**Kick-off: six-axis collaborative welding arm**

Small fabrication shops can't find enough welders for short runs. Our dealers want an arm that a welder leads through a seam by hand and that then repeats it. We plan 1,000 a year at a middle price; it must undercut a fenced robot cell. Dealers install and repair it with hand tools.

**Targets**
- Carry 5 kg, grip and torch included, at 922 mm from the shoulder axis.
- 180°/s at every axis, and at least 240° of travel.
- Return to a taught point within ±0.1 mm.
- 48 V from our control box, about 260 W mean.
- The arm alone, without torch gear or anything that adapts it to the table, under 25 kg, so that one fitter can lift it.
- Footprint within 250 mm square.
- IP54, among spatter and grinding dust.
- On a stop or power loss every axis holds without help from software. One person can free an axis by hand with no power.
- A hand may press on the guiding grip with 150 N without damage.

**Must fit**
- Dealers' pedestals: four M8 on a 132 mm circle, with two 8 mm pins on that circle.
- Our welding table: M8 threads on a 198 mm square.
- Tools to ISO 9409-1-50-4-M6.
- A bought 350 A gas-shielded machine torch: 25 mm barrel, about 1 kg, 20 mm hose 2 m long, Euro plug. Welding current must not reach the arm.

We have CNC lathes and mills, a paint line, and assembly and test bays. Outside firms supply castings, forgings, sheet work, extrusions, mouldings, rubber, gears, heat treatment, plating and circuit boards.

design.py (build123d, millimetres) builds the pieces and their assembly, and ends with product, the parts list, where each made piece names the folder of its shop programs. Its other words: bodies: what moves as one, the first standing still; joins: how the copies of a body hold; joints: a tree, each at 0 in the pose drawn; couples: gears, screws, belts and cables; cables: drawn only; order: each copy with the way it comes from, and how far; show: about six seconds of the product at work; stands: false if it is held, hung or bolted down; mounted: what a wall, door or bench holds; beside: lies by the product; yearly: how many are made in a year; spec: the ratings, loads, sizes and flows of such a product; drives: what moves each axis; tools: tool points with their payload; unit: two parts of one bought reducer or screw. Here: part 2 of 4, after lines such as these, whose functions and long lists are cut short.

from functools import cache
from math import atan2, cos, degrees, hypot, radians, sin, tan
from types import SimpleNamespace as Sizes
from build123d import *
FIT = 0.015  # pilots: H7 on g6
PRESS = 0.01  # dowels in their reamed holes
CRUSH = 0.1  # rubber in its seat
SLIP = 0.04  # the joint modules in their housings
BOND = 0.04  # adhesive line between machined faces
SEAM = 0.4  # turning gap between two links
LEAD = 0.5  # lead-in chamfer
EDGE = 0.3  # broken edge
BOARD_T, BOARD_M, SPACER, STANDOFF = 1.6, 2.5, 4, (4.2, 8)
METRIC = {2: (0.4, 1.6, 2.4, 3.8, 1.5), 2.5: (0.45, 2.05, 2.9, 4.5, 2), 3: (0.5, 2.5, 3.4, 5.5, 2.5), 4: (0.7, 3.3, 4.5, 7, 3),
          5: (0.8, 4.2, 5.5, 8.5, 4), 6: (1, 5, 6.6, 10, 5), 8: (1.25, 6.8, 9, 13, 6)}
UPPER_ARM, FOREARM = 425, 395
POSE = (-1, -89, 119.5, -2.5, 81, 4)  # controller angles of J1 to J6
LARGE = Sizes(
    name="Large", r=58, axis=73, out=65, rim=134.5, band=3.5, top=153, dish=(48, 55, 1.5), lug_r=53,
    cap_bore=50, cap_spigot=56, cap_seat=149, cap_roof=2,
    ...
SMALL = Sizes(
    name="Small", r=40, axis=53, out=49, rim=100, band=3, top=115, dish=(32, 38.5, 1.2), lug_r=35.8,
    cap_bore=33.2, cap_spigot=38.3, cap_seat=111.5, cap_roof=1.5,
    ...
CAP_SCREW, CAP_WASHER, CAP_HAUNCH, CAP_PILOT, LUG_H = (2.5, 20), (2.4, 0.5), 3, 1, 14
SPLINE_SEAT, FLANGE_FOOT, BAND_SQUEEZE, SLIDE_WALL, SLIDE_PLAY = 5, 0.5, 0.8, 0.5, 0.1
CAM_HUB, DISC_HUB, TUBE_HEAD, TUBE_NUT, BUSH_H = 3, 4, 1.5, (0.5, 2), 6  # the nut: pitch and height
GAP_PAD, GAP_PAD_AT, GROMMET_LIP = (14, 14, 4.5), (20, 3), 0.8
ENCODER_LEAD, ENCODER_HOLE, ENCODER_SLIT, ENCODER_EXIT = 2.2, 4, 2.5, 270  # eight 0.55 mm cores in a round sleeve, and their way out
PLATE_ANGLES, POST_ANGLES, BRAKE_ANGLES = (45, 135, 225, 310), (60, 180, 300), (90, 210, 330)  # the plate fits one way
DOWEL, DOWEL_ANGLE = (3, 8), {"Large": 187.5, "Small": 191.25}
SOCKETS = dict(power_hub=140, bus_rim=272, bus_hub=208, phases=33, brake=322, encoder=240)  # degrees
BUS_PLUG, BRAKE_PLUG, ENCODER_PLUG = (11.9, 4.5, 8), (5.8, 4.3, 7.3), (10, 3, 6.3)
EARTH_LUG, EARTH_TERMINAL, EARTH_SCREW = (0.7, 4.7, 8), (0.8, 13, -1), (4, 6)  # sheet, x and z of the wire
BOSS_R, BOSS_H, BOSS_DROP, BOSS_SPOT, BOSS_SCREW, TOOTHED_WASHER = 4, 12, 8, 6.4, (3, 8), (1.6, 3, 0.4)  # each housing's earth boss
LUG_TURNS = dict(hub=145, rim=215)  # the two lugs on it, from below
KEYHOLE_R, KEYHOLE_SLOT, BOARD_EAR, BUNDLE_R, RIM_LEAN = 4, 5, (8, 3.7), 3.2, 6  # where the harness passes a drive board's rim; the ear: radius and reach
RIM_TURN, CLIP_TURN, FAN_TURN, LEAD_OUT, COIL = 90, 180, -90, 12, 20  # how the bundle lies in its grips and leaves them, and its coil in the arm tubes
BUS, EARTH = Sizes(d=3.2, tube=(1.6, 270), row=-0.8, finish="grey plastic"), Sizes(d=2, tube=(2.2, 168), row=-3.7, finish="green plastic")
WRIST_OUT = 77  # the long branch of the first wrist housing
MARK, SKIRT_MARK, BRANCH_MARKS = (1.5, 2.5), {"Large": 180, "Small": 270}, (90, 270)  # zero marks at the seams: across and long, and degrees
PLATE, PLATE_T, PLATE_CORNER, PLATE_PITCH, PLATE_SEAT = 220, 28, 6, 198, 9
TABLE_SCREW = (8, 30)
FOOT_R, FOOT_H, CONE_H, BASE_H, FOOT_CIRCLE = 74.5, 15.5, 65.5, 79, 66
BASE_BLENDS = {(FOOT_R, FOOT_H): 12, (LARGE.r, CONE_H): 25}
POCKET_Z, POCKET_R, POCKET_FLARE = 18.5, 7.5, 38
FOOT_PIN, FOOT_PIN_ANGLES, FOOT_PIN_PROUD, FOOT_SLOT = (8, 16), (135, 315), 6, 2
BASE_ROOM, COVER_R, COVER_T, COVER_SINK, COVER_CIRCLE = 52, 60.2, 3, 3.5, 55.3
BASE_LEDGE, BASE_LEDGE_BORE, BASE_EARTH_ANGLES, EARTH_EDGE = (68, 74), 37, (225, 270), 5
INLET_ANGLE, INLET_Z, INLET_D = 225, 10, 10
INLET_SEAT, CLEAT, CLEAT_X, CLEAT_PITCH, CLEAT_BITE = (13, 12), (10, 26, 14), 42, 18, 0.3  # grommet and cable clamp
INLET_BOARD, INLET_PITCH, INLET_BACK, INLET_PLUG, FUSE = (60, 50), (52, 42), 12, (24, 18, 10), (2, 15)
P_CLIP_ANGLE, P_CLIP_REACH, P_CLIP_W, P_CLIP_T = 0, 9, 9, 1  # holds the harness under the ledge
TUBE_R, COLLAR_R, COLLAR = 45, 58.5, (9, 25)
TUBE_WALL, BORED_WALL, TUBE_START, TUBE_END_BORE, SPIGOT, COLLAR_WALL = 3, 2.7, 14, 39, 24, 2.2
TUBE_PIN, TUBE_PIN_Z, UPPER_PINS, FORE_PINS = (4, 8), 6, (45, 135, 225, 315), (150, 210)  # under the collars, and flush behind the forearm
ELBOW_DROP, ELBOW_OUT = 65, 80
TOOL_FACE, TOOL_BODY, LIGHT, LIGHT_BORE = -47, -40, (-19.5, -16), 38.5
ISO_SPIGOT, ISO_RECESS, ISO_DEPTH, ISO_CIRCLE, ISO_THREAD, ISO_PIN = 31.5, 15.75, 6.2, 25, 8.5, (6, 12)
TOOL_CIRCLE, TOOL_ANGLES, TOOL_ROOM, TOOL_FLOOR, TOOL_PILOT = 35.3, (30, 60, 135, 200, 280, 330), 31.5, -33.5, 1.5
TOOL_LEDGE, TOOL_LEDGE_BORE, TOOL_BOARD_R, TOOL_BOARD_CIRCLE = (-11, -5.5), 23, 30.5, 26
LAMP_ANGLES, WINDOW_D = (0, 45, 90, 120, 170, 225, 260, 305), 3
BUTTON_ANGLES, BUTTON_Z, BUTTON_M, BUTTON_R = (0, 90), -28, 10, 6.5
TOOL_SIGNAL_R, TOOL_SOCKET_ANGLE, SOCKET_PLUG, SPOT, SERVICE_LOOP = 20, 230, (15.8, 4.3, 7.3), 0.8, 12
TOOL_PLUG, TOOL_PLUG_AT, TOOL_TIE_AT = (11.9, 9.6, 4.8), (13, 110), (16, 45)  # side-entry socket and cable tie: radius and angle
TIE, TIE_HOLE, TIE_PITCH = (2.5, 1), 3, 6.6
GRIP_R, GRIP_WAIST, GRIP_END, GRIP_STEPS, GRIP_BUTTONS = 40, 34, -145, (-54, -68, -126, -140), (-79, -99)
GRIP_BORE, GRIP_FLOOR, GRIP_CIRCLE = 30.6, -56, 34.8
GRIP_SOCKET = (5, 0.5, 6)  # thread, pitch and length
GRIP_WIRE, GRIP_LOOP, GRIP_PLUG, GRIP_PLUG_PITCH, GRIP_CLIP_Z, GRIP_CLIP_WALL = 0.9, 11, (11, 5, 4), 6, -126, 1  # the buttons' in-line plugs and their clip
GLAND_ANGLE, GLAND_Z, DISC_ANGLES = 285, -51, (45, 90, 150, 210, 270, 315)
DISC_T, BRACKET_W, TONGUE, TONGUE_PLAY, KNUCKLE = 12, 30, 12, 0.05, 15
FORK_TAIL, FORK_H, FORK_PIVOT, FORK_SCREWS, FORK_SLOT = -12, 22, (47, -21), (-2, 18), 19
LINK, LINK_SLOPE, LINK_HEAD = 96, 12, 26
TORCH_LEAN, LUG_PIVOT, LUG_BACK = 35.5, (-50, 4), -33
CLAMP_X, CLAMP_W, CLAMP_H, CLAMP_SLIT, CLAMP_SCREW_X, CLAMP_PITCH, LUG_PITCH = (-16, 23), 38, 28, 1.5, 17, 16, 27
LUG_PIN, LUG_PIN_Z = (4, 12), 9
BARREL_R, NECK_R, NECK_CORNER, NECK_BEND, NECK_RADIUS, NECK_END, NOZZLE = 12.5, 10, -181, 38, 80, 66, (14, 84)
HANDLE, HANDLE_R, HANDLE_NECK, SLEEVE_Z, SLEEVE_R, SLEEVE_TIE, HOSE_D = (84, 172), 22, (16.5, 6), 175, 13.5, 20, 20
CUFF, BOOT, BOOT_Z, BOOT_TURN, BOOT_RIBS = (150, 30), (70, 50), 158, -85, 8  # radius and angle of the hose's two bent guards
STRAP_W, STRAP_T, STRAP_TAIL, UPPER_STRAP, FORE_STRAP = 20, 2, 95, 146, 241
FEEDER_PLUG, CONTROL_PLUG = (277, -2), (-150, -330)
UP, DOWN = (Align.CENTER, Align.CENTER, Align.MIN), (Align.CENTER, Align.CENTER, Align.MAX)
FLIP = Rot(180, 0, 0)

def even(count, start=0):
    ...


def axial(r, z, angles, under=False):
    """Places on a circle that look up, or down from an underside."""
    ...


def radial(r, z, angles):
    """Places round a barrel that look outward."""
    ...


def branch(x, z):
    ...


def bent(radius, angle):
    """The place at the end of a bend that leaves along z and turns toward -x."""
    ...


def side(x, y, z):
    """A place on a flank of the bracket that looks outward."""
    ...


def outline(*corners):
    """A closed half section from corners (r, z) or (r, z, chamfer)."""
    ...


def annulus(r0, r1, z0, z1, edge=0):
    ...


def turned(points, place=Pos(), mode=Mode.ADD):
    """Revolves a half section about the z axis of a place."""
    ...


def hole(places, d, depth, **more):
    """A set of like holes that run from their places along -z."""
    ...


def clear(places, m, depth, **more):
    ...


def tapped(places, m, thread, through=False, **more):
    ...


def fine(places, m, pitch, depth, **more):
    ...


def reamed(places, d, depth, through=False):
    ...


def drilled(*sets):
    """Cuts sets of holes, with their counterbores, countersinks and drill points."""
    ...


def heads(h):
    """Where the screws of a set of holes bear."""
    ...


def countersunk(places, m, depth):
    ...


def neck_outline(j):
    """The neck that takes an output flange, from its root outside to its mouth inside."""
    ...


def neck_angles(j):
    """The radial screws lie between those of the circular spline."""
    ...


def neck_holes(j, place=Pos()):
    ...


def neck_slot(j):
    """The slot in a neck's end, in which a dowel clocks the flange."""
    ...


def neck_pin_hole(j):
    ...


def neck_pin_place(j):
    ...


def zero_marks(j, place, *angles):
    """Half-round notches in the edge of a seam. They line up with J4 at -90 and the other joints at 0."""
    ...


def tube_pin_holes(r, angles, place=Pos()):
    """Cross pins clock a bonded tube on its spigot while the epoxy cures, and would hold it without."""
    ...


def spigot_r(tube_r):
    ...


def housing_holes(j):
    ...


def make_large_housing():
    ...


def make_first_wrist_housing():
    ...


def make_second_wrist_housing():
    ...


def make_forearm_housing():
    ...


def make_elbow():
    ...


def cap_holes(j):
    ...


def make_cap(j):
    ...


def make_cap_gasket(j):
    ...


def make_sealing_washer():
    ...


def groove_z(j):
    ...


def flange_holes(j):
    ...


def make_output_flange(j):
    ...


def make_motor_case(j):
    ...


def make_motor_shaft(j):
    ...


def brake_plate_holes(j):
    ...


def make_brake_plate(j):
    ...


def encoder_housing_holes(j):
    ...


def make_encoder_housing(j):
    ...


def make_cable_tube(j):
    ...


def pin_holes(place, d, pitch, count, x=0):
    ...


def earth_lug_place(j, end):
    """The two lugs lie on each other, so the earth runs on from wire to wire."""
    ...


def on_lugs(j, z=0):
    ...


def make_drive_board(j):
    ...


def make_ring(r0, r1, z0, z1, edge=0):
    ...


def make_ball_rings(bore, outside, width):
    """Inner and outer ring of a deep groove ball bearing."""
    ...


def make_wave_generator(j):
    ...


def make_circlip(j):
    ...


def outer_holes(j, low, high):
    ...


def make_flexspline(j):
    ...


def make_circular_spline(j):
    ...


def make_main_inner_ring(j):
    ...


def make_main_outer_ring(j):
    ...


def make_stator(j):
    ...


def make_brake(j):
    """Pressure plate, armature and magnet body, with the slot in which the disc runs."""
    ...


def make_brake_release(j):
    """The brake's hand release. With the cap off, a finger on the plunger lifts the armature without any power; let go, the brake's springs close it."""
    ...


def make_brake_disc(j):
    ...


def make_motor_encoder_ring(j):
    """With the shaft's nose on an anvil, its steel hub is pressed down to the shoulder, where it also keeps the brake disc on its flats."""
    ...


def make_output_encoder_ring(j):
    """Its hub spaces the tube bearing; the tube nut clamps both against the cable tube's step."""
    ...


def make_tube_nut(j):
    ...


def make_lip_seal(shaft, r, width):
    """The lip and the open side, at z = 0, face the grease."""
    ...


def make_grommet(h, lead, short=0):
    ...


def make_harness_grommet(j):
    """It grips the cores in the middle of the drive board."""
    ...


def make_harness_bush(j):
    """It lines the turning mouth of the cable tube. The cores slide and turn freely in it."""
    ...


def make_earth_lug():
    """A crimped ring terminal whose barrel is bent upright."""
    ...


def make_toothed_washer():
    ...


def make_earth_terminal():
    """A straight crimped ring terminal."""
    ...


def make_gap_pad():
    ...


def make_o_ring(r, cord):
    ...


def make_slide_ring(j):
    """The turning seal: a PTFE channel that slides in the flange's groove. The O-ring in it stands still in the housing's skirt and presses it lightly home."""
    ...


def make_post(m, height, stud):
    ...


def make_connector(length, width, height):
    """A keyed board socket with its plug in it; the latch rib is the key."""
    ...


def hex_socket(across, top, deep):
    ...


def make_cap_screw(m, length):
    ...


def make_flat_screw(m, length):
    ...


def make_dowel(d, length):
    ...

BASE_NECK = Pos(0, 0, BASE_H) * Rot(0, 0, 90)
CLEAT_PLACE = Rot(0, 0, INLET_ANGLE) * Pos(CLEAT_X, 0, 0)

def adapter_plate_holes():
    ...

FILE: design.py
def make_adapter_plate():
    holes = adapter_plate_holes()
    with BuildPart() as plate:
        with BuildSketch():
            RectangleRounded(PLATE, PLATE, PLATE_CORNER)
        extrude(amount=PLATE_T)
        chamfer(plate.edges().group_by(Axis.Z)[-1], LEAD)
        drilled(*vars(holes).values())
        chamfer([e for e in plate.edges().group_by(Axis.Z)[-1].filter_by(GeomType.CIRCLE) if abs(2 * e.radius - holes.table.seat[0]) < 0.01], LEAD)
    return plate.part


def base_outline():
    neck, (low, high) = [(r, BASE_H + z, *edge) for r, z, *edge in neck_outline(LARGE)], BASE_LEDGE
    return outline((BASE_ROOM, COVER_SINK), (COVER_R, COVER_SINK), (COVER_R, 0), (FOOT_R, 0, LEAD), (FOOT_R, FOOT_H), (LARGE.r, CONE_H),
                   (LARGE.r, BASE_H - SEAM, EDGE), *neck, (LARGE.neck[0], high), (BASE_LEDGE_BORE, high, EDGE), (BASE_LEDGE_BORE, low, EDGE), (BASE_ROOM, low))


def base_holes():
    mouth, (low, high) = radial(FOOT_R, INLET_Z, [INLET_ANGLE]), BASE_LEDGE
    return Sizes(foot=clear(axial(FOOT_CIRCLE, 0, even(4), True), 8, POCKET_Z),
                 pin=reamed(axial(FOOT_CIRCLE, 0, FOOT_PIN_ANGLES[:1], True), FOOT_PIN[0] + 0.02, FOOT_PIN_PROUD + 1),
                 cover=tapped(axial(COVER_CIRCLE, COVER_SINK, even(4, 22.5), True), 3, 8),
                 earth=tapped(axial(BASE_LEDGE_BORE + EARTH_EDGE, high, BASE_EARTH_ANGLES), EARTH_SCREW[0], high - low, True),
                 clip=tapped(axial(BASE_LEDGE_BORE + EARTH_EDGE, high, [P_CLIP_ANGLE]), EARTH_SCREW[0], high - low, True),
                 mark=zero_marks(LARGE, BASE_NECK * Pos(0, 0, -SEAM), SKIRT_MARK["Large"]),
                 inlet=hole(mouth, *INLET_SEAT, through=False),
                 cable=hole(mouth, INLET_D + 1, FOOT_R - BASE_ROOM + 1),
                 neck=neck_holes(LARGE, Pos(0, 0, BASE_H)))


def pocket_corners(reach):
    """A bolt pocket's outline about its bolt: one flank, the round end, the other flank."""
    c, s = cos(radians(POCKET_FLARE)), sin(radians(POCKET_FLARE))
    x, y = -POCKET_R * s, POCKET_R * c
    return [(x + reach * c, y + reach * s), (x, y), (-POCKET_R, 0), (x, -y), (x + reach * c, -y - reach * s)]


def make_base():
    a, b, c, d, e = pocket_corners(24)
    with BuildPart() as base:
        turned(base_outline())
        for (_, z), radius in BASE_BLENDS.items():
            fillet(base.edges().filter_by(GeomType.CIRCLE).filter_by_position(Axis.Z, z - 0.1, z + 0.1), radius)
        with BuildSketch(*[Plane(p) for p in axial(FOOT_CIRCLE, POCKET_Z, even(4))]):
            with BuildLine():
                Polyline(d, e, a, b)
                ThreePointArc(b, c, d)
            make_face()
        extrude(amount=CONE_H - POCKET_Z, mode=Mode.SUBTRACT)
        with BuildSketch():
            with PolarLocations(FOOT_CIRCLE, 1, FOOT_PIN_ANGLES[1]):
                SlotCenterToCenter(FOOT_SLOT, FOOT_PIN[0] + 0.04)
        extrude(amount=FOOT_PIN_PROUD + 1, mode=Mode.SUBTRACT)
        drilled(*vars(base_holes()).values())
        add(BASE_NECK * neck_slot(LARGE), mode=Mode.SUBTRACT)
    return base.part


def inlet_places(z):
    return [Pos(0, 0, z) * p for p in GridLocations(*INLET_PITCH, 2, 2).local_locations]


def cleat_places(z):
    return [Pos(0, way * CLEAT_PITCH / 2, z) for way in (1, -1)]


def base_cover_holes():
    return Sizes(base=countersunk(axial(COVER_CIRCLE, 0, even(4, 22.5), True), 3, COVER_T),
                 post=hole([Rot(0, 0, INLET_ANGLE) * Pos(-INLET_BACK, 0, 0) * p for p in inlet_places(COVER_T)], STANDOFF[0], COVER_T),
                 cleat=hole([CLEAT_PLACE * p for p in cleat_places(COVER_T)], STANDOFF[0], COVER_T))


def make_base_cover():
    with BuildPart() as cover:
        Cylinder(COVER_R - 0.3, COVER_T, align=UP)
        drilled(*vars(base_cover_holes()).values())
    return cover.part


def make_inlet_board():
    with BuildPart() as board:
        with BuildSketch():
            RectangleRounded(*INLET_BOARD, 3)
        extrude(amount=BOARD_T)
        drilled(hole(inlet_places(BOARD_T), 3.2, BOARD_T), pin_holes(INLET_SOCKETS["power"], *LARGE.power_pins))
        drilled(pin_holes(INLET_SOCKETS["inlet"], 3, 12.6, 2, -5), *[pin_holes(INLET_SOCKETS["inlet"], 1.8, 4.2, 4, x) for x in (-12.3, -17.8)])  # Mini-Fit Jr.
        drilled(*[pin_holes(Pos(*FUSE, BOARD_T), 1.8, 3.4, 2, x) for x in (4.95, -4.95)])  # mini blade fuse holder
    return board.part


def make_spacer():
    return make_ring(1.6, 3, 0, SPACER)


def make_cable_grommet():
    r, bore, depth = INLET_SEAT[0] / 2 + 2 * CRUSH, INLET_D / 2 - CRUSH, INLET_SEAT[1]
    with BuildPart() as grommet:  # drawn free: sunk in the foot, it is squeezed by a sixth between hole and cable
        turned(annulus(bore, r, -depth, -0.5, LEAD))
    return grommet.part


def make_cable_clamp():
    """It takes the pull on the supply cable: a rib bites into the jacket."""
    length, width, height = CLEAT
    axis = branch(0, INLET_Z - COVER_SINK + COVER_T)
    with BuildPart() as clamp:  # cradle and saddle are drawn as one
        with Locations((0, 0, COVER_T)):
            Box(length, width, height, align=UP)
        turned([(0, -length), (INLET_D / 2, -length), (INLET_D / 2, -1), (INLET_D / 2 - CLEAT_BITE, 0), (INLET_D / 2, 1), (INLET_D / 2, length), (0, length)], axis, Mode.SUBTRACT)
        drilled(clear([p * FLIP for p in cleat_places(COVER_T)], 3, height, seat=(STANDOFF[0] + 0.4, STANDOFF[1] - COVER_T + 0.5)))
    return clamp.part


P_CLIP_EYE = Pos(P_CLIP_REACH, 0, BUNDLE_R + P_CLIP_T) * Rot(-90, 0, 0)


def make_harness_clip():
    """A P-clip whose rubber liner closes round the cores."""
    with BuildPart() as clip:  # band and liner are drawn as one
        with BuildSketch():
            Circle(P_CLIP_W / 2)
            Rectangle(P_CLIP_REACH - 1, P_CLIP_W, align=(Align.MIN, Align.CENTER))
            Circle(METRIC[EARTH_SCREW[0]][2] / 2, mode=Mode.SUBTRACT)
        extrude(amount=P_CLIP_T)
        turned(annulus(BUNDLE_R - 4 * CRUSH, BUNDLE_R + P_CLIP_T, -P_CLIP_W / 2, P_CLIP_W / 2), P_CLIP_EYE)
    return clip.part


def make_round_plug(r, length, cable):
    """A cable plug: coupling nut, body and boot."""
    with BuildPart() as plug:
        turned(outline((0, 0), (r, 0, 1), (r, 0.2 * length, 1), (r - 3, 0.2 * length), (r - 3, 0.75 * length, 2), (cable / 2 + 2, 0.8 * length), (cable / 2 + 1, length), (0, length)))
        with PolarLocations(r + 0.5, 16):
            Cylinder(1.5, 0.2 * length, align=UP, mode=Mode.SUBTRACT)
    return plug.part


# ---------------------------------------------------------------- upper arm and forearm
UPPER_TUBE = UPPER_ARM - 2 * (LARGE.out + TUBE_START)
FORE_TUBE = FOREARM - ELBOW_OUT - SMALL.out


def tube_outline(r, length):
    bored, drawn, depth = r - BORED_WALL, r - TUBE_WALL, SPIGOT + 1
    return outline((drawn, depth + 1), (bored, depth), (bored, 0, LEAD), (r, 0, EDGE), (r, length, EDGE), (bored, length, LEAD), (bored, length - depth), (drawn, length - depth - 1))


def tube_holes(r, length, angles):
    return [tube_pin_holes(r, angles, end) for end in (Pos(), Pos(0, 0, length) * FLIP)]


def tube_pin_places(r, length, angles):
    return [p * Pos(0, 0, -TUBE_PIN[1]) for h in tube_holes(r, length, angles) for p in h.places]


def make_upper_arm_tube():
    with BuildPart() as tube:
        turned(tube_outline(TUBE_R, UPPER_TUBE))
        drilled(*tube_holes(TUBE_R, UPPER_TUBE, UPPER_PINS))
    return tube.part


def make_forearm_tube():
    with BuildPart() as tube:
        turned(tube_outline(SMALL.r, FORE_TUBE))
        drilled(*tube_holes(SMALL.r, FORE_TUBE, FORE_PINS))
    return tube.part


def tube_end_outline():
    land, spigot, top = LARGE.neck[0] - FIT, spigot_r(TUBE_R), TUBE_START + SPIGOT
    return outline((TUBE_END_BORE, FLANGE_FOOT, LEAD), (land, FLANGE_FOOT, LEAD), (land, LARGE.neck_h), (land + 1.5, LARGE.neck_h), (land + 1.5, TUBE_START, EDGE),
                   (spigot, TUBE_START), (spigot, top, LEAD), (TUBE_END_BORE, top, LEAD))


def tube_end_holes():
    return Sizes(neck=tapped(radial(LARGE.neck[0], LARGE.neck_z, neck_angles(LARGE)), LARGE.m, 9.5, True), pin=neck_pin_hole(LARGE),
                 tube=tube_pin_holes(TUBE_R, UPPER_PINS, Pos(0, 0, TUBE_START)))


def make_tube_end():
    with BuildPart() as end:
        turned(tube_end_outline())
        drilled(*vars(tube_end_holes()).values())
    return end.part


def collar_outline():
    (skirt, top), inner, lip = COLLAR, COLLAR_R - COLLAR_WALL, TUBE_R - 0.95  # the lip is stretched by 2 %
    return [(inner, -SEAM), (COLLAR_R, -SEAM), (COLLAR_R, skirt), (TUBE_R + 1.2, top), (lip, top), (lip, top - 2), (inner, skirt - 0.8)]


def make_collar():
    with BuildPart() as collar:
        turned(collar_outline())
    return collar.part


def hose_offset(r):
    return r + HOSE_D / 2 + 1


def make_strap(r, buckle, hand):
    """Hook-and-loop webbing round a tube and the torch hose, with its buckle and the tail that is folded back from it."""
    with BuildPart() as tail:
        with BuildSketch(Plane(radial(0, 0, [buckle + hand * (STRAP_TAIL / 2 + 5)])[0])):
            SlotOverall(2 * r * sin(radians(STRAP_TAIL / 2)), STRAP_W - 1, rotation=90)
        extrude(amount=2 * r)
        turned(annulus(r + STRAP_T / 2, r + 1.75 * STRAP_T, -STRAP_W, STRAP_W), mode=Mode.INTERSECT)
    with BuildPart() as strap:
        for more, mode in ((STRAP_T, Mode.ADD), (0, Mode.SUBTRACT)):
            big, small, far = r + more, HOSE_D / 2 + 0.5 + more, hose_offset(r)
            c = (big - small) / far
            s = (1 - c * c) ** 0.5
            with BuildSketch():
                with BuildLine():
                    back = ThreePointArc((big * c, big * s), (-big, 0), (big * c, -big * s))
                    nose = ThreePointArc((far + small * c, small * s), (far + small, 0), (far + small * c, -small * s))
                    Line(back @ 0, nose @ 0)
                    Line(back @ 1, nose @ 1)
                make_face()
            extrude(amount=STRAP_W / 2, both=True, mode=mode)
        add(tail.part)
        with BuildSketch(Plane(radial(r + 0.8, 0, [buckle])[0])):
            RectangleRounded(STRAP_W + 8, 13, 3)
            Rectangle(STRAP_W + 1, 5, mode=Mode.SUBTRACT)
        extrude(amount=3.5)
        with Locations(*radial(r, 0, [buckle])):
            Box(STRAP_W + 1, 4, 10, mode=Mode.SUBTRACT)
    return strap.part


# ---------------------------------------------------------------- tool end
def tool_neck_outline():
    (low, high), foot = TOOL_LEDGE, LIGHT[0] - TOOL_PILOT
    return outline((TOOL_LEDGE_BORE, low, EDGE), (TOOL_ROOM, low), (TOOL_ROOM, foot, EDGE), (LIGHT_BORE - FIT, foot, EDGE), (LIGHT_BORE - FIT, LIGHT[1]), (SMALL.r, LIGHT[1]),
                   (SMALL.r, -SEAM, EDGE), *neck_outline(SMALL), (SMALL.neck[0], high), (TOOL_LEDGE_BORE, high, EDGE))


def tool_neck_holes():
    return Sizes(flange=tapped(axial(TOOL_CIRCLE, LIGHT[0] - TOOL_PILOT, TOOL_ANGLES, True), 3, 7.5),
                 board=tapped(axial(TOOL_BOARD_CIRCLE, TOOL_LEDGE[0], even(3, 30), True), 3, TOOL_LEDGE[1] - TOOL_LEDGE[0], True),
                 earth=tapped(axial((TOOL_LEDGE_BORE + SMALL.neck[0]) / 2, TOOL_LEDGE[1], [180]), EARTH_SCREW[0], TOOL_LEDGE[1] - TOOL_LEDGE[0], True),
                 window=hole(radial(LIGHT_BORE, sum(LIGHT) / 2, LAMP_ANGLES), WINDOW_D, LIGHT_BORE - TOOL_ROOM + 0.5),
                 neck=neck_holes(SMALL), mark=zero_marks(SMALL, Pos(0, 0, -SEAM), SKIRT_MARK["Small"]))


def make_tool_neck():
    with BuildPart() as neck:
        turned(tool_neck_outline())
        drilled(*vars(tool_neck_holes()).values())
        add(neck_slot(SMALL), mode=Mode.SUBTRACT)
    return neck.part


def light_ring_outline():
    return annulus(LIGHT_BORE + 0.1, SMALL.r, LIGHT[0], LIGHT[1] - 0.15)


def make_light_ring():
    with BuildPart() as ring:
        turned(light_ring_outline())
    return ring.part


def tool_flange_outline():
    seat = LIGHT[0] - TOOL_PILOT
    return outline((0, TOOL_FACE + ISO_DEPTH), (ISO_RECESS, TOOL_FACE + ISO_DEPTH), (ISO_RECESS, TOOL_FACE, 0.8), (ISO_SPIGOT - FIT, TOOL_FACE, 0.8), (ISO_SPIGOT - FIT, TOOL_BODY),
                   (SMALL.r, TOOL_BODY, LEAD), (SMALL.r, LIGHT[0]), (LIGHT_BORE, LIGHT[0], EDGE), (LIGHT_BORE, seat), (TOOL_ROOM, seat, EDGE), (TOOL_ROOM, TOOL_FLOOR), (0, TOOL_FLOOR))


def tool_flange_holes():
    wall = SMALL.r - TOOL_ROOM + 1
    return Sizes(tool=tapped(axial(ISO_CIRCLE, TOOL_FACE, even(4, 45), True), 6, ISO_THREAD),
                 pin=reamed(axial(ISO_CIRCLE, TOOL_FACE, [180], True), ISO_PIN[0] + 0.01, ISO_DEPTH),  # H7
                 neck=clear(axial(TOOL_CIRCLE, TOOL_BODY, TOOL_ANGLES, True), 3, LIGHT[0] - TOOL_PILOT - TOOL_BODY, seat=(6, 5)),
                 button=fine(radial(SMALL.r, BUTTON_Z, BUTTON_ANGLES), BUTTON_M, 1, wall, seat=(2 * BUTTON_R + 1, SPOT)),
                 socket=fine(radial(SMALL.r, BUTTON_Z, [TOOL_SOCKET_ANGLE]), BUTTON_M, 1, wall, seat=(2 * BUTTON_R + 1, SPOT)))


def make_tool_flange():
    with BuildPart() as flange:
        turned(tool_flange_outline())
        drilled(*vars(tool_flange_holes()).values())
    return flange.part


def tool_board_holes():
    return hole(axial(TOOL_BOARD_CIRCLE, 0, even(3, 30), True), 3.2, BOARD_T)


TOOL_PLUG_PLACE, TOOL_TIE_PLACE = [axial(r, BOARD_T, [angle])[0] for r, angle in (TOOL_PLUG_AT, TOOL_TIE_AT)]


def tie_holes():
    return pin_holes(TOOL_TIE_PLACE * Rot(0, 0, 90), TIE_HOLE, TIE_PITCH, 2)


def make_tool_board():
    with BuildPart() as board:
        Cylinder(TOOL_BOARD_R, BOARD_T, align=UP)
        drilled(tool_board_holes(), tie_holes())
    return board.part


def make_side_connector(length, depth, height):
    """A keyed socket with its plug, which goes in from -y."""
    with BuildPart() as connector:  # the two are drawn as one
        with Locations((0, 0.1 * depth, 0)):
            Box(length, 0.8 * depth, height, align=UP)
        with Locations((0, 0, height / 2)):
            Box(length - 1, depth, height - 0.8)
    return connector.part


def make_cable_tie():
    """Through two holes, it holds the bus lead down on the tool board."""
    (width, thick), low, high = TIE, -BOARD_T, BUS.d - CRUSH
    span = TIE_PITCH - (TIE_HOLE ** 2 - width ** 2) ** 0.5
    with BuildPart() as tie:
        with BuildSketch(Plane.XZ):
            with Locations((0, (low + high) / 2)):
                RectangleRounded(span + 2 * thick, high - low + 2 * thick, 1.5 * thick)
                Rectangle(span, high - low, mode=Mode.SUBTRACT)
        extrude(amount=width / 2, both=True)
        with Locations((0, 0, low)):
            Box(4, 4.5, 3.5, align=DOWN)
    return tie.part


def make_button():
    with BuildPart() as button:
        turned(outline((0, -10), (BUTTON_M / 2, -10, LEAD), (BUTTON_M / 2, 0), (BUTTON_R, 0), (BUTTON_R, 1.8, 0.8), (4.2, 1.8), (4.2, 0.8), (3.7, 0.8), (3.7, 2.4, LEAD), (0, 2.4)))
    return button.part


def make_angle_plug(m, reach):
    """A panel socket with an angled plug in it; the lead leaves along +y."""
    with BuildPart() as plug:
        turned(outline((0, -reach), (m / 2, -reach, LEAD), (m / 2, 0), (6, 0), (6, 11, 1.5), (0, 11)))
        with Locations(Pos(0, 0, 6.5) * Rot(-90, 0, 0)):
            Cylinder(3.5, 10, align=UP)
    return plug.part


# ---------------------------------------------------------------- grip and torch bracket
def flare(z0, z1):
    """The hollow curve from the grip's waist at z0 out to its flange at z1."""
    return [(GRIP_WAIST, z0), (GRIP_WAIST + (GRIP_R - GRIP_WAIST) * 0.21, (z0 + z1) / 2), (GRIP_R, z1)]


def grip_outline():
    top, register = TOOL_BODY - 0.5, ISO_SPIGOT + SLIP  # easy on the standard spigot, so that the pin goes in too
    return outline((ISO_RECESS, GRIP_FLOOR, EDGE), (GRIP_BORE, GRIP_FLOOR), (GRIP_BORE, GRIP_END, LEAD), (GRIP_R, GRIP_END, LEAD), (GRIP_R, top, LEAD),
                   (register, top, LEAD), (register, TOOL_FACE), (ISO_RECESS, TOOL_FACE, EDGE))


def grip_holes():
    floor, mouth, (m, pitch, length) = TOOL_FACE - GRIP_FLOOR, radial(GRIP_R, GLAND_Z, [GLAND_ANGLE]), GRIP_SOCKET
    return Sizes(tool=clear(axial(ISO_CIRCLE, TOOL_FACE, even(4, 45)), 6, floor),
                 pin=reamed(axial(ISO_CIRCLE, TOOL_FACE, [180]), ISO_PIN[0] - 2 * PRESS, floor, True),
                 disc=tapped(axial(GRIP_CIRCLE, GRIP_END, DISC_ANGLES, True), 3, 6),
                 button=fine([radial(GRIP_WAIST, z, [0])[0] for z in GRIP_BUTTONS], BUTTON_M, 1, GRIP_WAIST - GRIP_BORE + 1, seat=(2 * BUTTON_R + 1, SPOT)),
                 gland=hole(mouth, m - pitch, length + 4, through=False, tap=m, pitch=pitch, thread=length + 2, seat=(2 * BUTTON_R + 1, SPOT)),
                 lead=hole(mouth, 4, GRIP_R - ISO_RECESS + 1))


def make_grip():
    upper, lower = flare(GRIP_STEPS[1], GRIP_STEPS[0]), flare(*GRIP_STEPS[2:])
    with BuildPart() as grip:
        turned(grip_outline())
        with BuildSketch(Plane.XZ):
            with BuildLine():
                ThreePointArc(*upper)
                ThreePointArc(*lower)
                Line(upper[0], lower[0])
                Line(upper[2], lower[2])
            make_face()
        revolve(axis=Axis.Z, mode=Mode.SUBTRACT)
        drilled(*vars(grip_holes()).values())
    return grip.part


def grip_plug_places():
    """The two in-line plugs lie across the bore's wall, near its open end."""
    return [Pos(GRIP_BORE - 2 * GRIP_CLIP_WALL, 0, GRIP_CLIP_Z + way * GRIP_PLUG_PITCH / 2) * Rot(0, -90, 0) for way in (1, -1)]


def make_connector_clip():
    """Its foot is stuck to the grip's bore, and a plug snaps into each bay."""
    (length, width, height), wall = GRIP_PLUG, GRIP_CLIP_WALL
    with BuildPart() as clip:
        with Locations(Pos(GRIP_BORE, 0, GRIP_CLIP_Z) * Rot(0, -90, 0)):
            Box(3 * GRIP_PLUG_PITCH, length, 2 * wall, align=UP)
            Box(GRIP_PLUG_PITCH + width + 2 * wall, length / 2, height + 3 * wall, align=UP)
        turned(annulus(GRIP_BORE - BOND, GRIP_R, GRIP_END, GRIP_FLOOR), Rot(0, 0, 180), Mode.SUBTRACT)
        with Locations(*grip_plug_places()):
            Box(width, length, height, align=UP, mode=Mode.SUBTRACT)
            Box(width - 2 * EDGE, length, 2 * height, align=UP, mode=Mode.SUBTRACT)
    return clip.part


def grip_disc_outline():
    pilot = GRIP_BORE - FIT
    return outline((0, -DISC_T), (GRIP_R, -DISC_T, 0.8), (GRIP_R, 0, LEAD), (pilot, 0), (pilot, 2, LEAD), (0, 2))


def grip_disc_holes():
    return Sizes(grip=clear(axial(GRIP_CIRCLE, -DISC_T, DISC_ANGLES, True), 3, DISC_T, seat=(6, 5)),
                 fork=clear([Pos(x, 0, 2) for x in FORK_SCREWS], 6, DISC_T + 2))


def make_grip_disc():
    with BuildPart() as disc:
        turned(grip_disc_outline())
        drilled(*vars(grip_disc_holes()).values())
    return disc.part


def pivot_holes(x, z, width):
    """A clamping screw passes the far cheek of a fork and draws the near one; at 22 N m the pivot holds 70 N m."""
    cheek = (width - TONGUE) / 2
    return Sizes(far=clear([side(x, -width / 2, z)], 8, cheek), near=tapped([side(x, width / 2, z)], 8, cheek, True))


def fork_profile():
    x, z = FORK_PIVOT
    with BuildSketch(Plane.XZ) as profile:
        with BuildLine():
            Polyline((x, z - KNUCKLE), (FORK_TAIL, -FORK_H), (FORK_TAIL, 0), (x - KNUCKLE, 0), (x, z + KNUCKLE))
            ThreePointArc((x, z + KNUCKLE), (x + KNUCKLE, z), (x, z - KNUCKLE))
        make_face()
    return profile.sketch


def fork_holes():
    return Sizes(disc=tapped([Pos(x, 0, 0) for x in FORK_SCREWS], 6, 13), **vars(pivot_holes(*FORK_PIVOT, BRACKET_W)))


def make_bracket_fork():
    with BuildPart() as fork:
        extrude(fork_profile(), BRACKET_W / 2, both=True)
        with Locations((FORK_PIVOT[0], 0, FORK_PIVOT[1])):
            Box(2 * FORK_SLOT, TONGUE, 4 * KNUCKLE, mode=Mode.SUBTRACT)
        drilled(*vars(fork_holes()).values())
    return fork.part


def link_profile():
    with BuildSketch(Plane.XZ) as profile:
        with Locations((LINK / 2, 0)):
            SlotCenterToCenter(LINK, 2 * KNUCKLE)
    return profile.sketch


def link_holes():
    return Sizes(eye=clear([side(0, TONGUE / 2, 0)], 8, TONGUE), **vars(pivot_holes(LINK, 0, BRACKET_W)))


def make_bracket_link():
    with BuildPart() as link:
        extrude(link_profile(), BRACKET_W / 2, both=True)
        with Locations(*[(0, way * (TONGUE / 2 - TONGUE_PLAY + BRACKET_W / 2), 0) for way in (1, -1)]):
            Box(2 * (LINK - LINK_HEAD), BRACKET_W, 4 * KNUCKLE, mode=Mode.SUBTRACT)
        with Locations((LINK, 0, 0)):
            Box(2 * FORK_SLOT, TONGUE, 4 * KNUCKLE, mode=Mode.SUBTRACT)
        drilled(*vars(link_holes()).values())
    return link.part


def lug_profile():
    top, tip, foot = [Vector(*LUG_PIVOT) + Vector(KNUCKLE, 0).rotate(Axis.Z, angle) for angle in (82, 180, 260)]
    with BuildSketch(Plane.XZ) as profile:
        with BuildLine():
            Polyline(top, (CLAMP_X[0], CLAMP_H / 2), (CLAMP_X[0], -CLAMP_H / 2), (LUG_BACK, -CLAMP_H / 2), foot)
            ThreePointArc(foot, tip, top)
        make_face()
    return profile.sketch


def lug_places(x, z=0):
    return [Pos(x, way * LUG_PITCH / 2, way * z) * Rot(0, -90, 0) for way in (1, -1)]


def lug_holes():
    return Sizes(eye=clear([side(LUG_PIVOT[0], TONGUE / 2, LUG_PIVOT[1])], 8, TONGUE), clamp=clear(lug_places(LUG_BACK), 4, CLAMP_X[0] - LUG_BACK, seat=(8, 7)),
                 pin=reamed([p * FLIP for p in lug_places(CLAMP_X[0], LUG_PIN_Z)], LUG_PIN[0] + 0.03, LUG_PIN[1] / 2 + 0.5))


def make_insulating_lug():
    with BuildPart() as lug:
        extrude(lug_profile(), CLAMP_W / 2, both=True)
        with Locations(*[(LUG_BACK - CLAMP_W / 2, way * (TONGUE / 2 - TONGUE_PLAY + CLAMP_W / 2), 0) for way in (1, -1)]):
            Box(CLAMP_W, CLAMP_W, 2 * CLAMP_H, mode=Mode.SUBTRACT)
        drilled(*vars(lug_holes()).values())
    return lug.part


def clamp_profile():
    with BuildSketch() as profile:
        with Locations((sum(CLAMP_X) / 2, 0)):
            RectangleRounded(CLAMP_X[1] - CLAMP_X[0], CLAMP_W, 1)
    return profile.sketch


def clamp_holes():
    jaw, heights = (CLAMP_W - CLAMP_SLIT) / 2, (CLAMP_PITCH / 2, -CLAMP_PITCH / 2)
    return Sizes(lug=tapped(lug_places(CLAMP_X[0]), 4, 7.2), pin=reamed(lug_places(CLAMP_X[0], LUG_PIN_Z), LUG_PIN[0] - 2 * PRESS, LUG_PIN[1] / 2),
                 near=clear([side(CLAMP_SCREW_X, CLAMP_W / 2, z) for z in heights], 4, jaw, seat=(8, 6)),
                 far=tapped([side(CLAMP_SCREW_X, -CLAMP_W / 2, z) for z in heights], 4, jaw, True))


def make_torch_clamp():
    with BuildPart() as clamp:
        extrude(clamp_profile(), CLAMP_H / 2, both=True)
        Cylinder(BARREL_R, CLAMP_H, mode=Mode.SUBTRACT)
        chamfer([e for e in clamp.edges().filter_by(GeomType.CIRCLE) if e.radius > 2], LEAD)
        with Locations((CLAMP_X[1], 0, 0)):
            Box(2 * CLAMP_X[1], CLAMP_SLIT, CLAMP_H, mode=Mode.SUBTRACT)
        drilled(*vars(clamp_holes()).values())
    return clamp.part


# ---------------------------------------------------------------- the bought torch; z runs from the clamp to the hose
NUT, STUD = (-46, -20), (9, -34)
SWITCH_BOX = ((10, 21, 21.5, 13), (28, 41, 21.5, 15), (57, 41, 21.5, 15))  # sections: height on the handle, reach, and half width at barrel and nose
HANDLE_W, HANDLE_KEYS, HANDLE_HEAD = 33, [Pos(30, y, HANDLE[0] + SWITCH_BOX[-1][0]) for y in (7, -7)], 3.5
HANDLE_SCREWS = [side(x, 0, z) * FLIP for x in (18, -18) for z in (HANDLE[0] + 12, HANDLE[1] - 14)]
FERRULES, CUFF_END, BOOT_END = (38, NUT[1] + 0.5), Pos(0, 0, SLEEVE_Z) * bent(*CUFF), Pos(0, 0, BOOT_Z) * bent(*BOOT)
NOSE = Pos(0, 0, NECK_CORNER) * Rot(0, 180 + NECK_BEND, 0) * Pos(0, 0, NECK_END)


def make_torch_body():
    with BuildPart() as body:
        turned(outline((0, STUD[1]), (STUD[0], STUD[1], 1), (STUD[0], NUT[1]), (BARREL_R, NUT[1], LEAD), (BARREL_R, 43), (0, 43)))
        with BuildSketch(Plane.XY.offset(43)):
            RegularPolygon(14, 6, major_radius=False, rotation=30)
        extrude(amount=HANDLE[0] - 43)
    return body.part


def make_torch_handle():
    """Two shells. The flanks of the switch box run into the barrel, which narrows to a neck below and has a collar above."""
    (low, high), (neck, step) = HANDLE, HANDLE_NECK
    with BuildPart() as handle:
        for z, reach, root, nose in SWITCH_BOX:
            with BuildSketch(Plane.XY.offset(low + z)) as section:
                Polygon((3, -root), (reach, -nose), (reach, nose), (3, root), align=None)
                fillet(section.vertices().group_by(Axis.X)[-1], 3)
        loft(ruled=True)
        fillet(handle.edges().group_by(Axis.Z)[-1], 2)
        turned(outline((0, low), (neck, low, 1), (neck, low + step), (HANDLE_R, low + step, 3), (HANDLE_R, high - 12), (HANDLE_R + 1, high - 11), (HANDLE_R + 1, high, 3), (0, high)))
        with Locations(*HANDLE_SCREWS):
            Cylinder(HANDLE_HEAD + 0.2, 2 * HANDLE_W, mode=Mode.SUBTRACT)
            Cylinder(HANDLE_HEAD + 1, HANDLE_W)
            Cylinder(1.5, 2 * HANDLE_W, mode=Mode.SUBTRACT)
    return handle.part


def make_torch_screw():
    half, r = HANDLE_W / 2, HANDLE_HEAD
    with BuildPart() as screw:  # screw and sleeve nut
        turned(outline((0, -half - 2.5), (r, -half - 2.5, 1.2), (r, -half), (1.5, -half), (1.5, half), (r, half), (r, half + 2.5, 1.2), (0, half + 2.5)))
        hex_socket(2.5, half + 2.5, 1.5)
    return screw.part


def make_torch_key():
    with BuildPart() as key:  # bezel and button
        turned(outline((0, 0), (6, 0), (6, 3.5, 1), (3.5, 3.5), (3.5, 8, LEAD), (0, 8)))
    return key.part


def make_torch_ferrule():
    r, height = BARREL_R + 1.5, 5
    with BuildPart() as ferrule:
        turned(annulus(BARREL_R, r, 0, height))
        with PolarLocations(r + 0.2, 30):  # knurl
            Cylinder(0.7, height, align=UP, mode=Mode.SUBTRACT)
    return ferrule.part


def hose_guard(z, r, radius, angle):
    with BuildSketch(Plane.XY.offset(z)) as section:
        Circle(r)
    revolve(section.sketch.faces(), Axis((-radius, 0, z), (0, -1, 0)), angle)

def make_hose_sleeve():
    """The sleeve, the cable tie round it with its lock, and the cuff beyond."""
    tie = Pos(0, 0, SLEEVE_Z) * bent(CUFF[0], SLEEVE_TIE)
    with BuildPart() as sleeve:
        turned(annulus(0, SLEEVE_R, HANDLE[1], SLEEVE_Z))
        hose_guard(SLEEVE_Z, SLEEVE_R, CUFF[0], SLEEVE_TIE)
        hose_guard(SLEEVE_Z, SLEEVE_R - 1, *CUFF)
        turned(annulus(0, SLEEVE_R + 0.8, -2, 2), tie)
        with Locations(tie * axial(SLEEVE_R + 1, 0, [135])[0]):
            Box(4, 6, 5)
    return sleeve.part


def make_feeder_plug():
    """Fluted coupling nut, two-shell body, fluted back nut and ribbed boot."""
    with BuildPart() as plug:
        turned(outline((0, 0), (24, 0, 1), (24, 28, 1), (19, 28), (19, 34), (23, 34, 1), (21, 134), (20, 134), (20, 135), (22, 135), (22, 150, 1), (15, 150), (12.5, BOOT_Z), (0, BOOT_Z)))
        for r, low, high in ((24, 0, 28), (22, 135, 150)):
            with Locations(*axial(r + 0.5, low, even(16))):
                Cylinder(1.5, high - low, align=UP, mode=Mode.SUBTRACT)
        with BuildSketch(Plane.YZ):
            Polygon((22.4, 34), (25, 34), (25, 134), (20.4, 134), align=None)
            mirror(about=Plane.YZ)
        extrude(amount=0.4, both=True, mode=Mode.SUBTRACT)
        hose_guard(BOOT_Z, 11.5, *BOOT)
        for k in range(BOOT_RIBS):
            turned(annulus(0, 13, -2.5, 2.5, 1), Pos(0, 0, BOOT_Z) * bent(BOOT[0], BOOT[1] * (k + 0.5) / BOOT_RIBS))
    return plug.part


def make_swan_neck():
    with BuildPart() as neck:
        with BuildLine():
            FilletPolyline((0, 0, NUT[0]), (0, 0, NECK_CORNER), NOSE.position, radius=NECK_RADIUS)
        with BuildSketch(Plane.XY.offset(NUT[0])):
            Circle(NECK_R)
        sweep()
        turned(annulus(NECK_R - EDGE, NECK_R + 1, -8.5, -7.5), NOSE, Mode.SUBTRACT)  # the end of its sheath
        turned(outline((0, NUT[0]), (20, NUT[0], 3), (20, NUT[1], 2), (STUD[0], NUT[1]), (STUD[0], STUD[1] - 3), (0, STUD[1] - 3)))
    return neck.part


def make_gas_nozzle():
    low, high = NOZZLE
    with BuildPart() as nozzle:
        turned([(0, low), (10, low), (10, low + 22), (11, low + 23), (11, low + 39), (10, low + 40), (10, low + 48), (7.5, high), (6.3, high),
                (8, low + 46), (3, low + 46), (3, high - 4), (1.5, high), (0, high)])
        with Locations(*axial(11.2, low + 22, even(24))):  # knurled band
            Cylinder(0.6, 18, align=UP, mode=Mode.SUBTRACT)
    return nozzle.part


# ---------------------------------------------------------------- the axes: a frame on each housing and on each output flange
TABLE = Pos(0, 0, TABLE_SCREW[1] + PLATE_SEAT - PLATE_T)  # the top of the welding table, into which the plate's screws reach
FOOT = TABLE * Pos(0, 0, PLATE_T)
OUT1 = FOOT * BASE_NECK
J1 = OUT1 * Rot(0, 0, POSE[0])
OUT2 = J1 * branch(LARGE.out, LARGE.axis)
J2 = OUT2 * Rot(0, 0, 90 - POSE[1])
J3 = J2 * Pos(UPPER_ARM, 0, 0) * Rot(0, 0, 180)
OUT3 = J3 * Rot(0, 0, 180 - POSE[2])
J4 = OUT3 * Pos(FOREARM, 0, SMALL.axis - ELBOW_DROP) * Rot(0, 180, 0)
OUT4 = J4 * Rot(0, 0, POSE[3] - 90)
J5 = OUT4 * branch(WRIST_OUT, SMALL.axis).inverse()
OUT5 = J5 * Rot(0, 0, 180 + POSE[4])
J6 = OUT5 * branch(SMALL.out, SMALL.axis).inverse()
OUT6 = J6 * Rot(0, 0, POSE[5])

LINKS = ["base", "shoulder", "upper arm", "forearm", "first wrist", "second wrist", "tool"]
AXES = [Sizes(name=name, j=j, k=n % 3, housing=housing, output=output, sense=sense, holder=LINKS[n + (n < 2)], driven=LINKS[n + (n >= 2)], rotor=name + " rotor")
        for n, (name, j, housing, output, sense) in enumerate([("J1 base", LARGE, J1, OUT1, 1), ("J2 shoulder", LARGE, J2, OUT2, -1), ("J3 elbow", LARGE, J3, OUT3, -1),
                                                               ("J4 wrist", SMALL, J4, OUT4, 1), ("J5 wrist", SMALL, J5, OUT5, 1), ("J6 wrist", SMALL, J6, OUT6, 1)])]
TUBE_ENDS = [frame * branch(LARGE.out, LARGE.axis) for frame in (J2, J3)]
FORE = OUT3 * branch(ELBOW_OUT, -ELBOW_DROP)
COVER = FOOT * Pos(0, 0, COVER_SINK - COVER_T)
INLET = COVER * Rot(0, 0, INLET_ANGLE) * Pos(-INLET_BACK, 0, STANDOFF[1])
INLET_SOCKETS = dict(inlet=Pos(INLET_BOARD[0] / 2 - 2, 0, BOARD_T), power=Pos(-6, 0, BOARD_T), bus=Pos(0, -14, BOARD_T))
TOOL_BOARD = OUT6 * Pos(0, 0, TOOL_LEDGE[0] - SPACER - BOARD_T)
DISC = OUT6 * Pos(0, 0, GRIP_END)
FORK = DISC * Pos(0, 0, -DISC_T)
BRACKET = FORK * Pos(FORK_PIVOT[0], 0, FORK_PIVOT[1]) * Rot(0, LINK_SLOPE, 0)
TORCH = BRACKET * Pos(LINK, 0, 0) * Rot(0, TORCH_LEAN - LINK_SLOPE, 0) * Pos(-LUG_PIVOT[0], 0, -LUG_PIVOT[1])
STRAPS = [J2 * branch(UPPER_STRAP, LARGE.axis) * Rot(0, 0, 120), OUT3 * branch(FORE_STRAP, -ELBOW_DROP) * Rot(0, 0, 168)]
CONTROL = TABLE * Pos(*CONTROL_PLUG, 16) * Rot(-90, 0, 0)
FEEDER = TABLE * Pos(*FEEDER_PLUG, 0) * Rot(0, 0, BOOT_TURN)
UPPER = TUBE_ENDS[0] * Pos(0, 0, TUBE_START)
TUBE_PINS = [UPPER * p for p in tube_pin_places(TUBE_R, UPPER_TUBE, UPPER_PINS)] + [FORE * p for p in tube_pin_places(SMALL.r, FORE_TUBE, FORE_PINS)]
# The supply cable's earth and the arm's bonding wire, each on a screw of its own under the base's ledge, and that wire's far end in the tool neck
EARTH_POINTS = [*[FOOT * p * Pos(0, 0, BASE_LEDGE[0] - BASE_LEDGE[1]) * Rot(0, 180, 0) for p in base_holes().earth.places], OUT6 * tool_neck_holes().earth.places[0] * Rot(0, 0, 180)]
P_CLIP = FOOT * base_holes().clip.places[0] * Pos(0, 0, BASE_LEDGE[0] - BASE_LEDGE[1]) * Rot(0, 180, 0)
# The harness runs along -z of each grommet: up through the rim of five boards, and down from that of J2.
RIM_GROMMETS = [a.housing * Pos(a.j.drop_r, 0, a.j.board_z + BOARD_T / 2) * Rot(0, 0, RIM_TURN) * (Rot(0, 0, 180) if a.housing is J2 else FLIP) for a in AXES]


def socket_angle(j, name):
    return j.power_angle if name == "power_rim" else SOCKETS[name]


def socket_place(j, name):
    """Where a connector stands on the drive board: all are on top, open to a finger once the cap is off."""
    return axial({"phases": j.phases_r, "brake": j.signal_r, "encoder": j.signal_r}.get(name, j.power_r), BOARD_T, [socket_angle(j, name)])[0]


def housed(j, piece, places=(Pos(),)):
    """Copies of a piece in the three housings of one size."""
    return [a.housing * place * piece for a in AXES if a.j is j for place in places]


def driven(j, piece, places=(Pos(),)):
    """Copies of a piece on the three output flanges of one size."""
    return [a.output * place * piece for a in AXES if a.j is j for place in places]


def placed(frame, piece, places):
    return [frame * place * piece for place in places]


def levels(*heights):
    return [Pos(0, 0, z) for z in heights]


def on_board(j, *names):
    return [Pos(0, 0, j.board_z) * socket_place(j, name) for name in names]


if __name__ == "__main__":
    assembly = Compound(children=[
        TABLE * make_adapter_plate(),  # Adapter plate-1
        *placed(TABLE, make_cap_screw(*TABLE_SCREW), heads(adapter_plate_holes().table)),  # Table screw
        *placed(FOOT, make_dowel(*FOOT_PIN), axial(FOOT_CIRCLE, FOOT_PIN_PROUD - FOOT_PIN[1], FOOT_PIN_ANGLES)),  # Base dowel
        FOOT * make_base(),  # Base-1
        *placed(FOOT, make_cap_screw(8, 30), axial(FOOT_CIRCLE, POCKET_Z, even(4))),  # Base screw
        COVER * make_base_cover(),  # Base cover-1
        *placed(COVER, make_flat_screw(3, 8), heads(base_cover_holes().base)),  # Cover screw
        FOOT * base_holes().inlet.places[0] * make_cable_grommet(),  # Cable grommet-1
        COVER * CLEAT_PLACE * make_cable_clamp(),  # Cable clamp-1
        *placed(COVER * CLEAT_PLACE, make_cap_screw(3, 16), cleat_places(COVER_T + CLEAT[2])),  # Cable clamp screw
        *placed(Pos(), make_earth_terminal(), EARTH_POINTS),  # Earth terminal
        *placed(Pos(), make_cap_screw(*EARTH_SCREW), [p * Pos(0, 0, EARTH_TERMINAL[0]) for p in EARTH_POINTS]),  # Earth screw
        P_CLIP * make_harness_clip(),  # Harness clip-1
        P_CLIP * Pos(0, 0, P_CLIP_T) * make_cap_screw(*EARTH_SCREW),  # Clip screw-1
        INLET * make_inlet_board(),  # Inlet board-1
        *placed(INLET, make_ring(1.5, STANDOFF[0] / 2, 0, STANDOFF[1]), inlet_places(-STANDOFF[1])),  # Inlet standoff
        *placed(COVER * CLEAT_PLACE, make_ring(1.5, STANDOFF[0] / 2, 0, STANDOFF[1]), cleat_places(0)),  # Inlet standoff
        *placed(INLET, make_cap_screw(3, 8), inlet_places(BOARD_T)),  # Inlet screw
        INLET * INLET_SOCKETS["inlet"] * make_connector(INLET_PLUG[1], INLET_PLUG[0], INLET_PLUG[2]),  # Inlet connector-1
        CONTROL * make_round_plug(16, 70, INLET_D),  # Control box plug-1
        *housed(LARGE, make_large_housing()),  # Large housing
        *placed(Pos(), make_tube_end(), TUBE_ENDS),  # Tube end
        *placed(Pos(), make_flat_screw(LARGE.m, LARGE.neck_screw), [p for end in TUBE_ENDS for p in heads(neck_holes(LARGE, end))]),  # Tube screw
        *placed(Pos(), make_collar(), TUBE_ENDS),  # Collar
        UPPER * make_upper_arm_tube(),  # Upper arm tube-1
        *placed(Pos(), make_dowel(*TUBE_PIN), TUBE_PINS),  # Tube pin
        OUT3 * make_elbow(),  # Elbow-1
        FORE * make_forearm_tube(),  # Forearm tube-1
        J4 * make_forearm_housing(),  # Forearm housing-1
        J5 * make_first_wrist_housing(),  # First wrist housing-1
        J6 * make_second_wrist_housing(),  # Second wrist housing-1
        *housed(LARGE, make_cap(LARGE)),  # Large cap
        *housed(LARGE, make_cap_gasket(LARGE)),  # Large cap gasket
        *housed(LARGE, make_sealing_washer(), heads(cap_holes(LARGE))),  # Sealing washer
        *housed(LARGE, make_cap_screw(*CAP_SCREW), axial(LARGE.lug_r, LARGE.cap_seat, even(4, 45))),  # Cap screw
        *housed(LARGE, make_motor_case(LARGE)),  # Large motor case
        *housed(LARGE, make_cap_screw(LARGE.m, LARGE.web_screw), heads(housing_holes(LARGE).web)),  # Large web screw
        *housed(LARGE, make_dowel(*DOWEL), axial(LARGE.web_r, LARGE.web[0] - 5, [DOWEL_ANGLE["Large"]])),  # Case dowel
        *housed(LARGE, make_stator(LARGE)),  # Large stator
        *housed(LARGE, make_ring(LARGE.rotor_r + FIT, LARGE.stator[0] - LARGE.gap, LARGE.stack[0] - 0.5, LARGE.stack[1] + 0.5, EDGE)),  # Large rotor
        *housed(LARGE, make_motor_shaft(LARGE)),  # Large motor shaft
        *housed(LARGE, make_ball_rings(*LARGE.bearing)[0], levels(LARGE.front, LARGE.rear)),  # Large shaft bearing inner
        *housed(LARGE, make_ball_rings(*LARGE.bearing)[1], levels(LARGE.front, LARGE.rear)),  # Large shaft bearing outer
        *housed(LARGE, make_ring(LARGE.bearing[1] - 1.5, LARGE.bearing[1] - 0.3, 0, 1), levels(LARGE.rear + LARGE.bearing[2])),  # Large wave washer
        *housed(LARGE, make_lip_seal(LARGE.bearing[0], *LARGE.seal), levels(LARGE.hub[0])),  # Large lip seal
        *driven(LARGE, make_lip_seal(LARGE.nose_r, *LARGE.nose_seal), [Pos(0, 0, LARGE.flange_floor[1]) * FLIP]),  # Large nose seal
        *housed(LARGE, make_brake_plate(LARGE)),  # Large brake plate
        *housed(LARGE, make_cap_screw(LARGE.plate_m, LARGE.plate_screw), heads(brake_plate_holes(LARGE).case)),  # Large plate screw
        *housed(LARGE, make_brake(LARGE)),  # Large brake
        *housed(LARGE, make_brake_disc(LARGE)),  # Large brake disc
        *housed(LARGE, make_brake_release(LARGE)),  # Large brake release
        *housed(LARGE, make_encoder_housing(LARGE)),  # Large encoder housing
        *housed(LARGE, make_cap_screw(LARGE.plate_m, LARGE.brake_screw), heads(encoder_housing_holes(LARGE).brake)),  # Large brake screw
        *housed(LARGE, make_grommet(brake_plate_holes(LARGE).lead, 2.2 * LARGE.motor_wire), brake_plate_holes(LARGE).lead.places),  # Large motor grommet
        *housed(LARGE, make_grommet(encoder_housing_holes(LARGE).lead, ENCODER_LEAD, 2), encoder_housing_holes(LARGE).lead.places),  # Large encoder grommet
        *housed(LARGE, make_motor_encoder_ring(LARGE)),  # Large motor encoder ring
        *driven(LARGE, make_output_encoder_ring(LARGE)),  # Large output encoder ring
        *housed(LARGE, make_ring(LARGE.tail[0] + 1.3, LARGE.hood_bore - 0.1, LARGE.ring_top + 0.4, LARGE.hood_roof, EDGE)),  # Large encoder head
        *driven(LARGE, make_ball_rings(*LARGE.tail)[0], levels(LARGE.hood_top - LARGE.tail[2])),  # Large tube bearing inner
        *housed(LARGE, make_ball_rings(*LARGE.tail)[1], levels(LARGE.hood_top - LARGE.tail[2])),  # Large tube bearing outer
        *driven(LARGE, make_tube_nut(LARGE), levels(LARGE.hood_top)),  # Large tube nut
        *housed(LARGE, make_wave_generator(LARGE)),  # Large wave generator
        *housed(LARGE, make_circlip(LARGE)),  # Large circlip
        *housed(LARGE, make_flexspline(LARGE)),  # Large flexspline
        *driven(LARGE, make_circular_spline(LARGE)),  # Large circular spline
        *housed(LARGE, make_o_ring(LARGE.flex_seal, LARGE.gear_cord), levels(LARGE.case[0] - LARGE.gear_cord / 4)),  # Large case O-ring
        *driven(LARGE, make_o_ring(LARGE.spline_seal, LARGE.gear_cord), levels(LARGE.spline[0] + LARGE.gear_cord / 4)),  # Large flange O-ring
        *driven(LARGE, make_main_inner_ring(LARGE)),  # Large main bearing inner
        *housed(LARGE, make_main_outer_ring(LARGE)),  # Large main bearing outer
        *housed(LARGE, make_cap_screw(LARGE.m, LARGE.outer_screw), heads(outer_holes(LARGE, *LARGE.outer))),  # Large gear screw
        *driven(LARGE, make_output_flange(LARGE)),  # Large output flange
        *driven(LARGE, make_cap_screw(LARGE.m, LARGE.spline_screw), heads(flange_holes(LARGE).spline)),  # Large output screw
        *driven(LARGE, make_flat_screw(LARGE.m, LARGE.neck_screw), heads(neck_holes(LARGE))),  # Large neck screw
        *driven(LARGE, make_dowel(*DOWEL), [neck_pin_place(LARGE)]),  # Neck dowel
        *housed(LARGE, make_slide_ring(LARGE)),  # Large slide ring
        *housed(LARGE, make_o_ring(LARGE.bore - LARGE.cord, LARGE.cord), levels(groove_z(LARGE))),  # Large joint seal
        *driven(LARGE, make_cable_tube(LARGE)),  # Large cable tube
        *housed(LARGE, make_post(BOARD_M, LARGE.board_z - LARGE.plate[1], 4), brake_plate_holes(LARGE).post.places),  # Large board post
        *housed(LARGE, make_gap_pad(), [Pos(*GAP_PAD_AT, LARGE.hood_top)]),  # Gap pad
        *housed(LARGE, make_drive_board(LARGE), levels(LARGE.board_z)),  # Large drive board
        *housed(LARGE, make_cap_screw(BOARD_M, 6), axial(LARGE.post_r, LARGE.board_z + BOARD_T, POST_ANGLES)),  # Large board screw
        *housed(LARGE, make_earth_lug(), [earth_lug_place(LARGE, end) for end in LUG_TURNS]),  # Earth lug
        *housed(LARGE, make_toothed_washer(), on_lugs(LARGE)),  # Toothed washer
        *housed(LARGE, make_cap_screw(*BOSS_SCREW), on_lugs(LARGE, TOOTHED_WASHER[2])),  # Joint earth screw
        *housed(LARGE, make_harness_grommet(LARGE), levels(LARGE.board_z)),  # Large harness grommet
        *housed(LARGE, make_harness_bush(LARGE), levels(LARGE.flange_floor[0] - TUBE_HEAD)),  # Large harness bush
        *housed(LARGE, make_connector(*LARGE.power), on_board(LARGE, "power_rim", "power_hub")),  # Large power connector
        *housed(LARGE, make_connector(*LARGE.phases), on_board(LARGE, "phases")),  # Large phase connector
        *housed(LARGE, make_connector(*BUS_PLUG), on_board(LARGE, "bus_rim", "bus_hub")),  # Bus connector
        *housed(LARGE, make_connector(*BRAKE_PLUG), on_board(LARGE, "brake")),  # Two-pin connector
        *housed(LARGE, make_connector(*ENCODER_PLUG), on_board(LARGE, "encoder")),  # Signal connector
        *housed(SMALL, make_cap(SMALL)),  # Small cap
        *housed(SMALL, make_cap_gasket(SMALL)),  # Small cap gasket
        *housed(SMALL, make_sealing_washer(), heads(cap_holes(SMALL))),  # Sealing washer
        *housed(SMALL, make_cap_screw(*CAP_SCREW), axial(SMALL.lug_r, SMALL.cap_seat, even(4, 45))),  # Cap screw
        *housed(SMALL, make_motor_case(SMALL)),  # Small motor case
        *housed(SMALL, make_cap_screw(SMALL.m, SMALL.web_screw), heads(housing_holes(SMALL).web)),  # Small web screw
        *housed(SMALL, make_dowel(*DOWEL), axial(SMALL.web_r, SMALL.web[0] - 5, [DOWEL_ANGLE["Small"]])),  # Case dowel
        *housed(SMALL, make_stator(SMALL)),  # Small stator
        *housed(SMALL, make_ring(SMALL.rotor_r + FIT, SMALL.stator[0] - SMALL.gap, SMALL.stack[0] - 0.5, SMALL.stack[1] + 0.5, EDGE)),  # Small rotor
        *housed(SMALL, make_motor_shaft(SMALL)),  # Small motor shaft
        *housed(SMALL, make_ball_rings(*SMALL.bearing)[0], levels(SMALL.front, SMALL.rear)),  # Small shaft bearing inner
        *housed(SMALL, make_ball_rings(*SMALL.bearing)[1], levels(SMALL.front, SMALL.rear)),  # Small shaft bearing outer
        *housed(SMALL, make_ring(SMALL.bearing[1] - 1.5, SMALL.bearing[1] - 0.3, 0, 1), levels(SMALL.rear + SMALL.bearing[2])),  # Small wave washer
        *housed(SMALL, make_lip_seal(SMALL.bearing[0], *SMALL.seal), levels(SMALL.hub[0])),  # Small lip seal
        *driven(SMALL, make_lip_seal(SMALL.nose_r, *SMALL.nose_seal), [Pos(0, 0, SMALL.flange_floor[1]) * FLIP]),  # Small nose seal
        *housed(SMALL, make_brake_plate(SMALL)),  # Small brake plate
        *housed(SMALL, make_cap_screw(SMALL.plate_m, SMALL.plate_screw), heads(brake_plate_holes(SMALL).case)),  # Small plate screw
        *housed(SMALL, make_brake(SMALL)),  # Small brake
        *housed(SMALL, make_brake_disc(SMALL)),  # Small brake disc
        *housed(SMALL, make_brake_release(SMALL)),  # Small brake release
        *housed(SMALL, make_encoder_housing(SMALL)),  # Small encoder housing
        *housed(SMALL, make_cap_screw(SMALL.plate_m, SMALL.brake_screw), heads(encoder_housing_holes(SMALL).brake)),  # Small brake screw
        *housed(SMALL, make_grommet(brake_plate_holes(SMALL).lead, 2.2 * SMALL.motor_wire), brake_plate_holes(SMALL).lead.places),  # Small motor grommet
        *housed(SMALL, make_grommet(encoder_housing_holes(SMALL).lead, ENCODER_LEAD, 2), encoder_housing_holes(SMALL).lead.places),  # Small encoder grommet
        *housed(SMALL, make_motor_encoder_ring(SMALL)),  # Small motor encoder ring
        *driven(SMALL, make_output_encoder_ring(SMALL)),  # Small output encoder ring
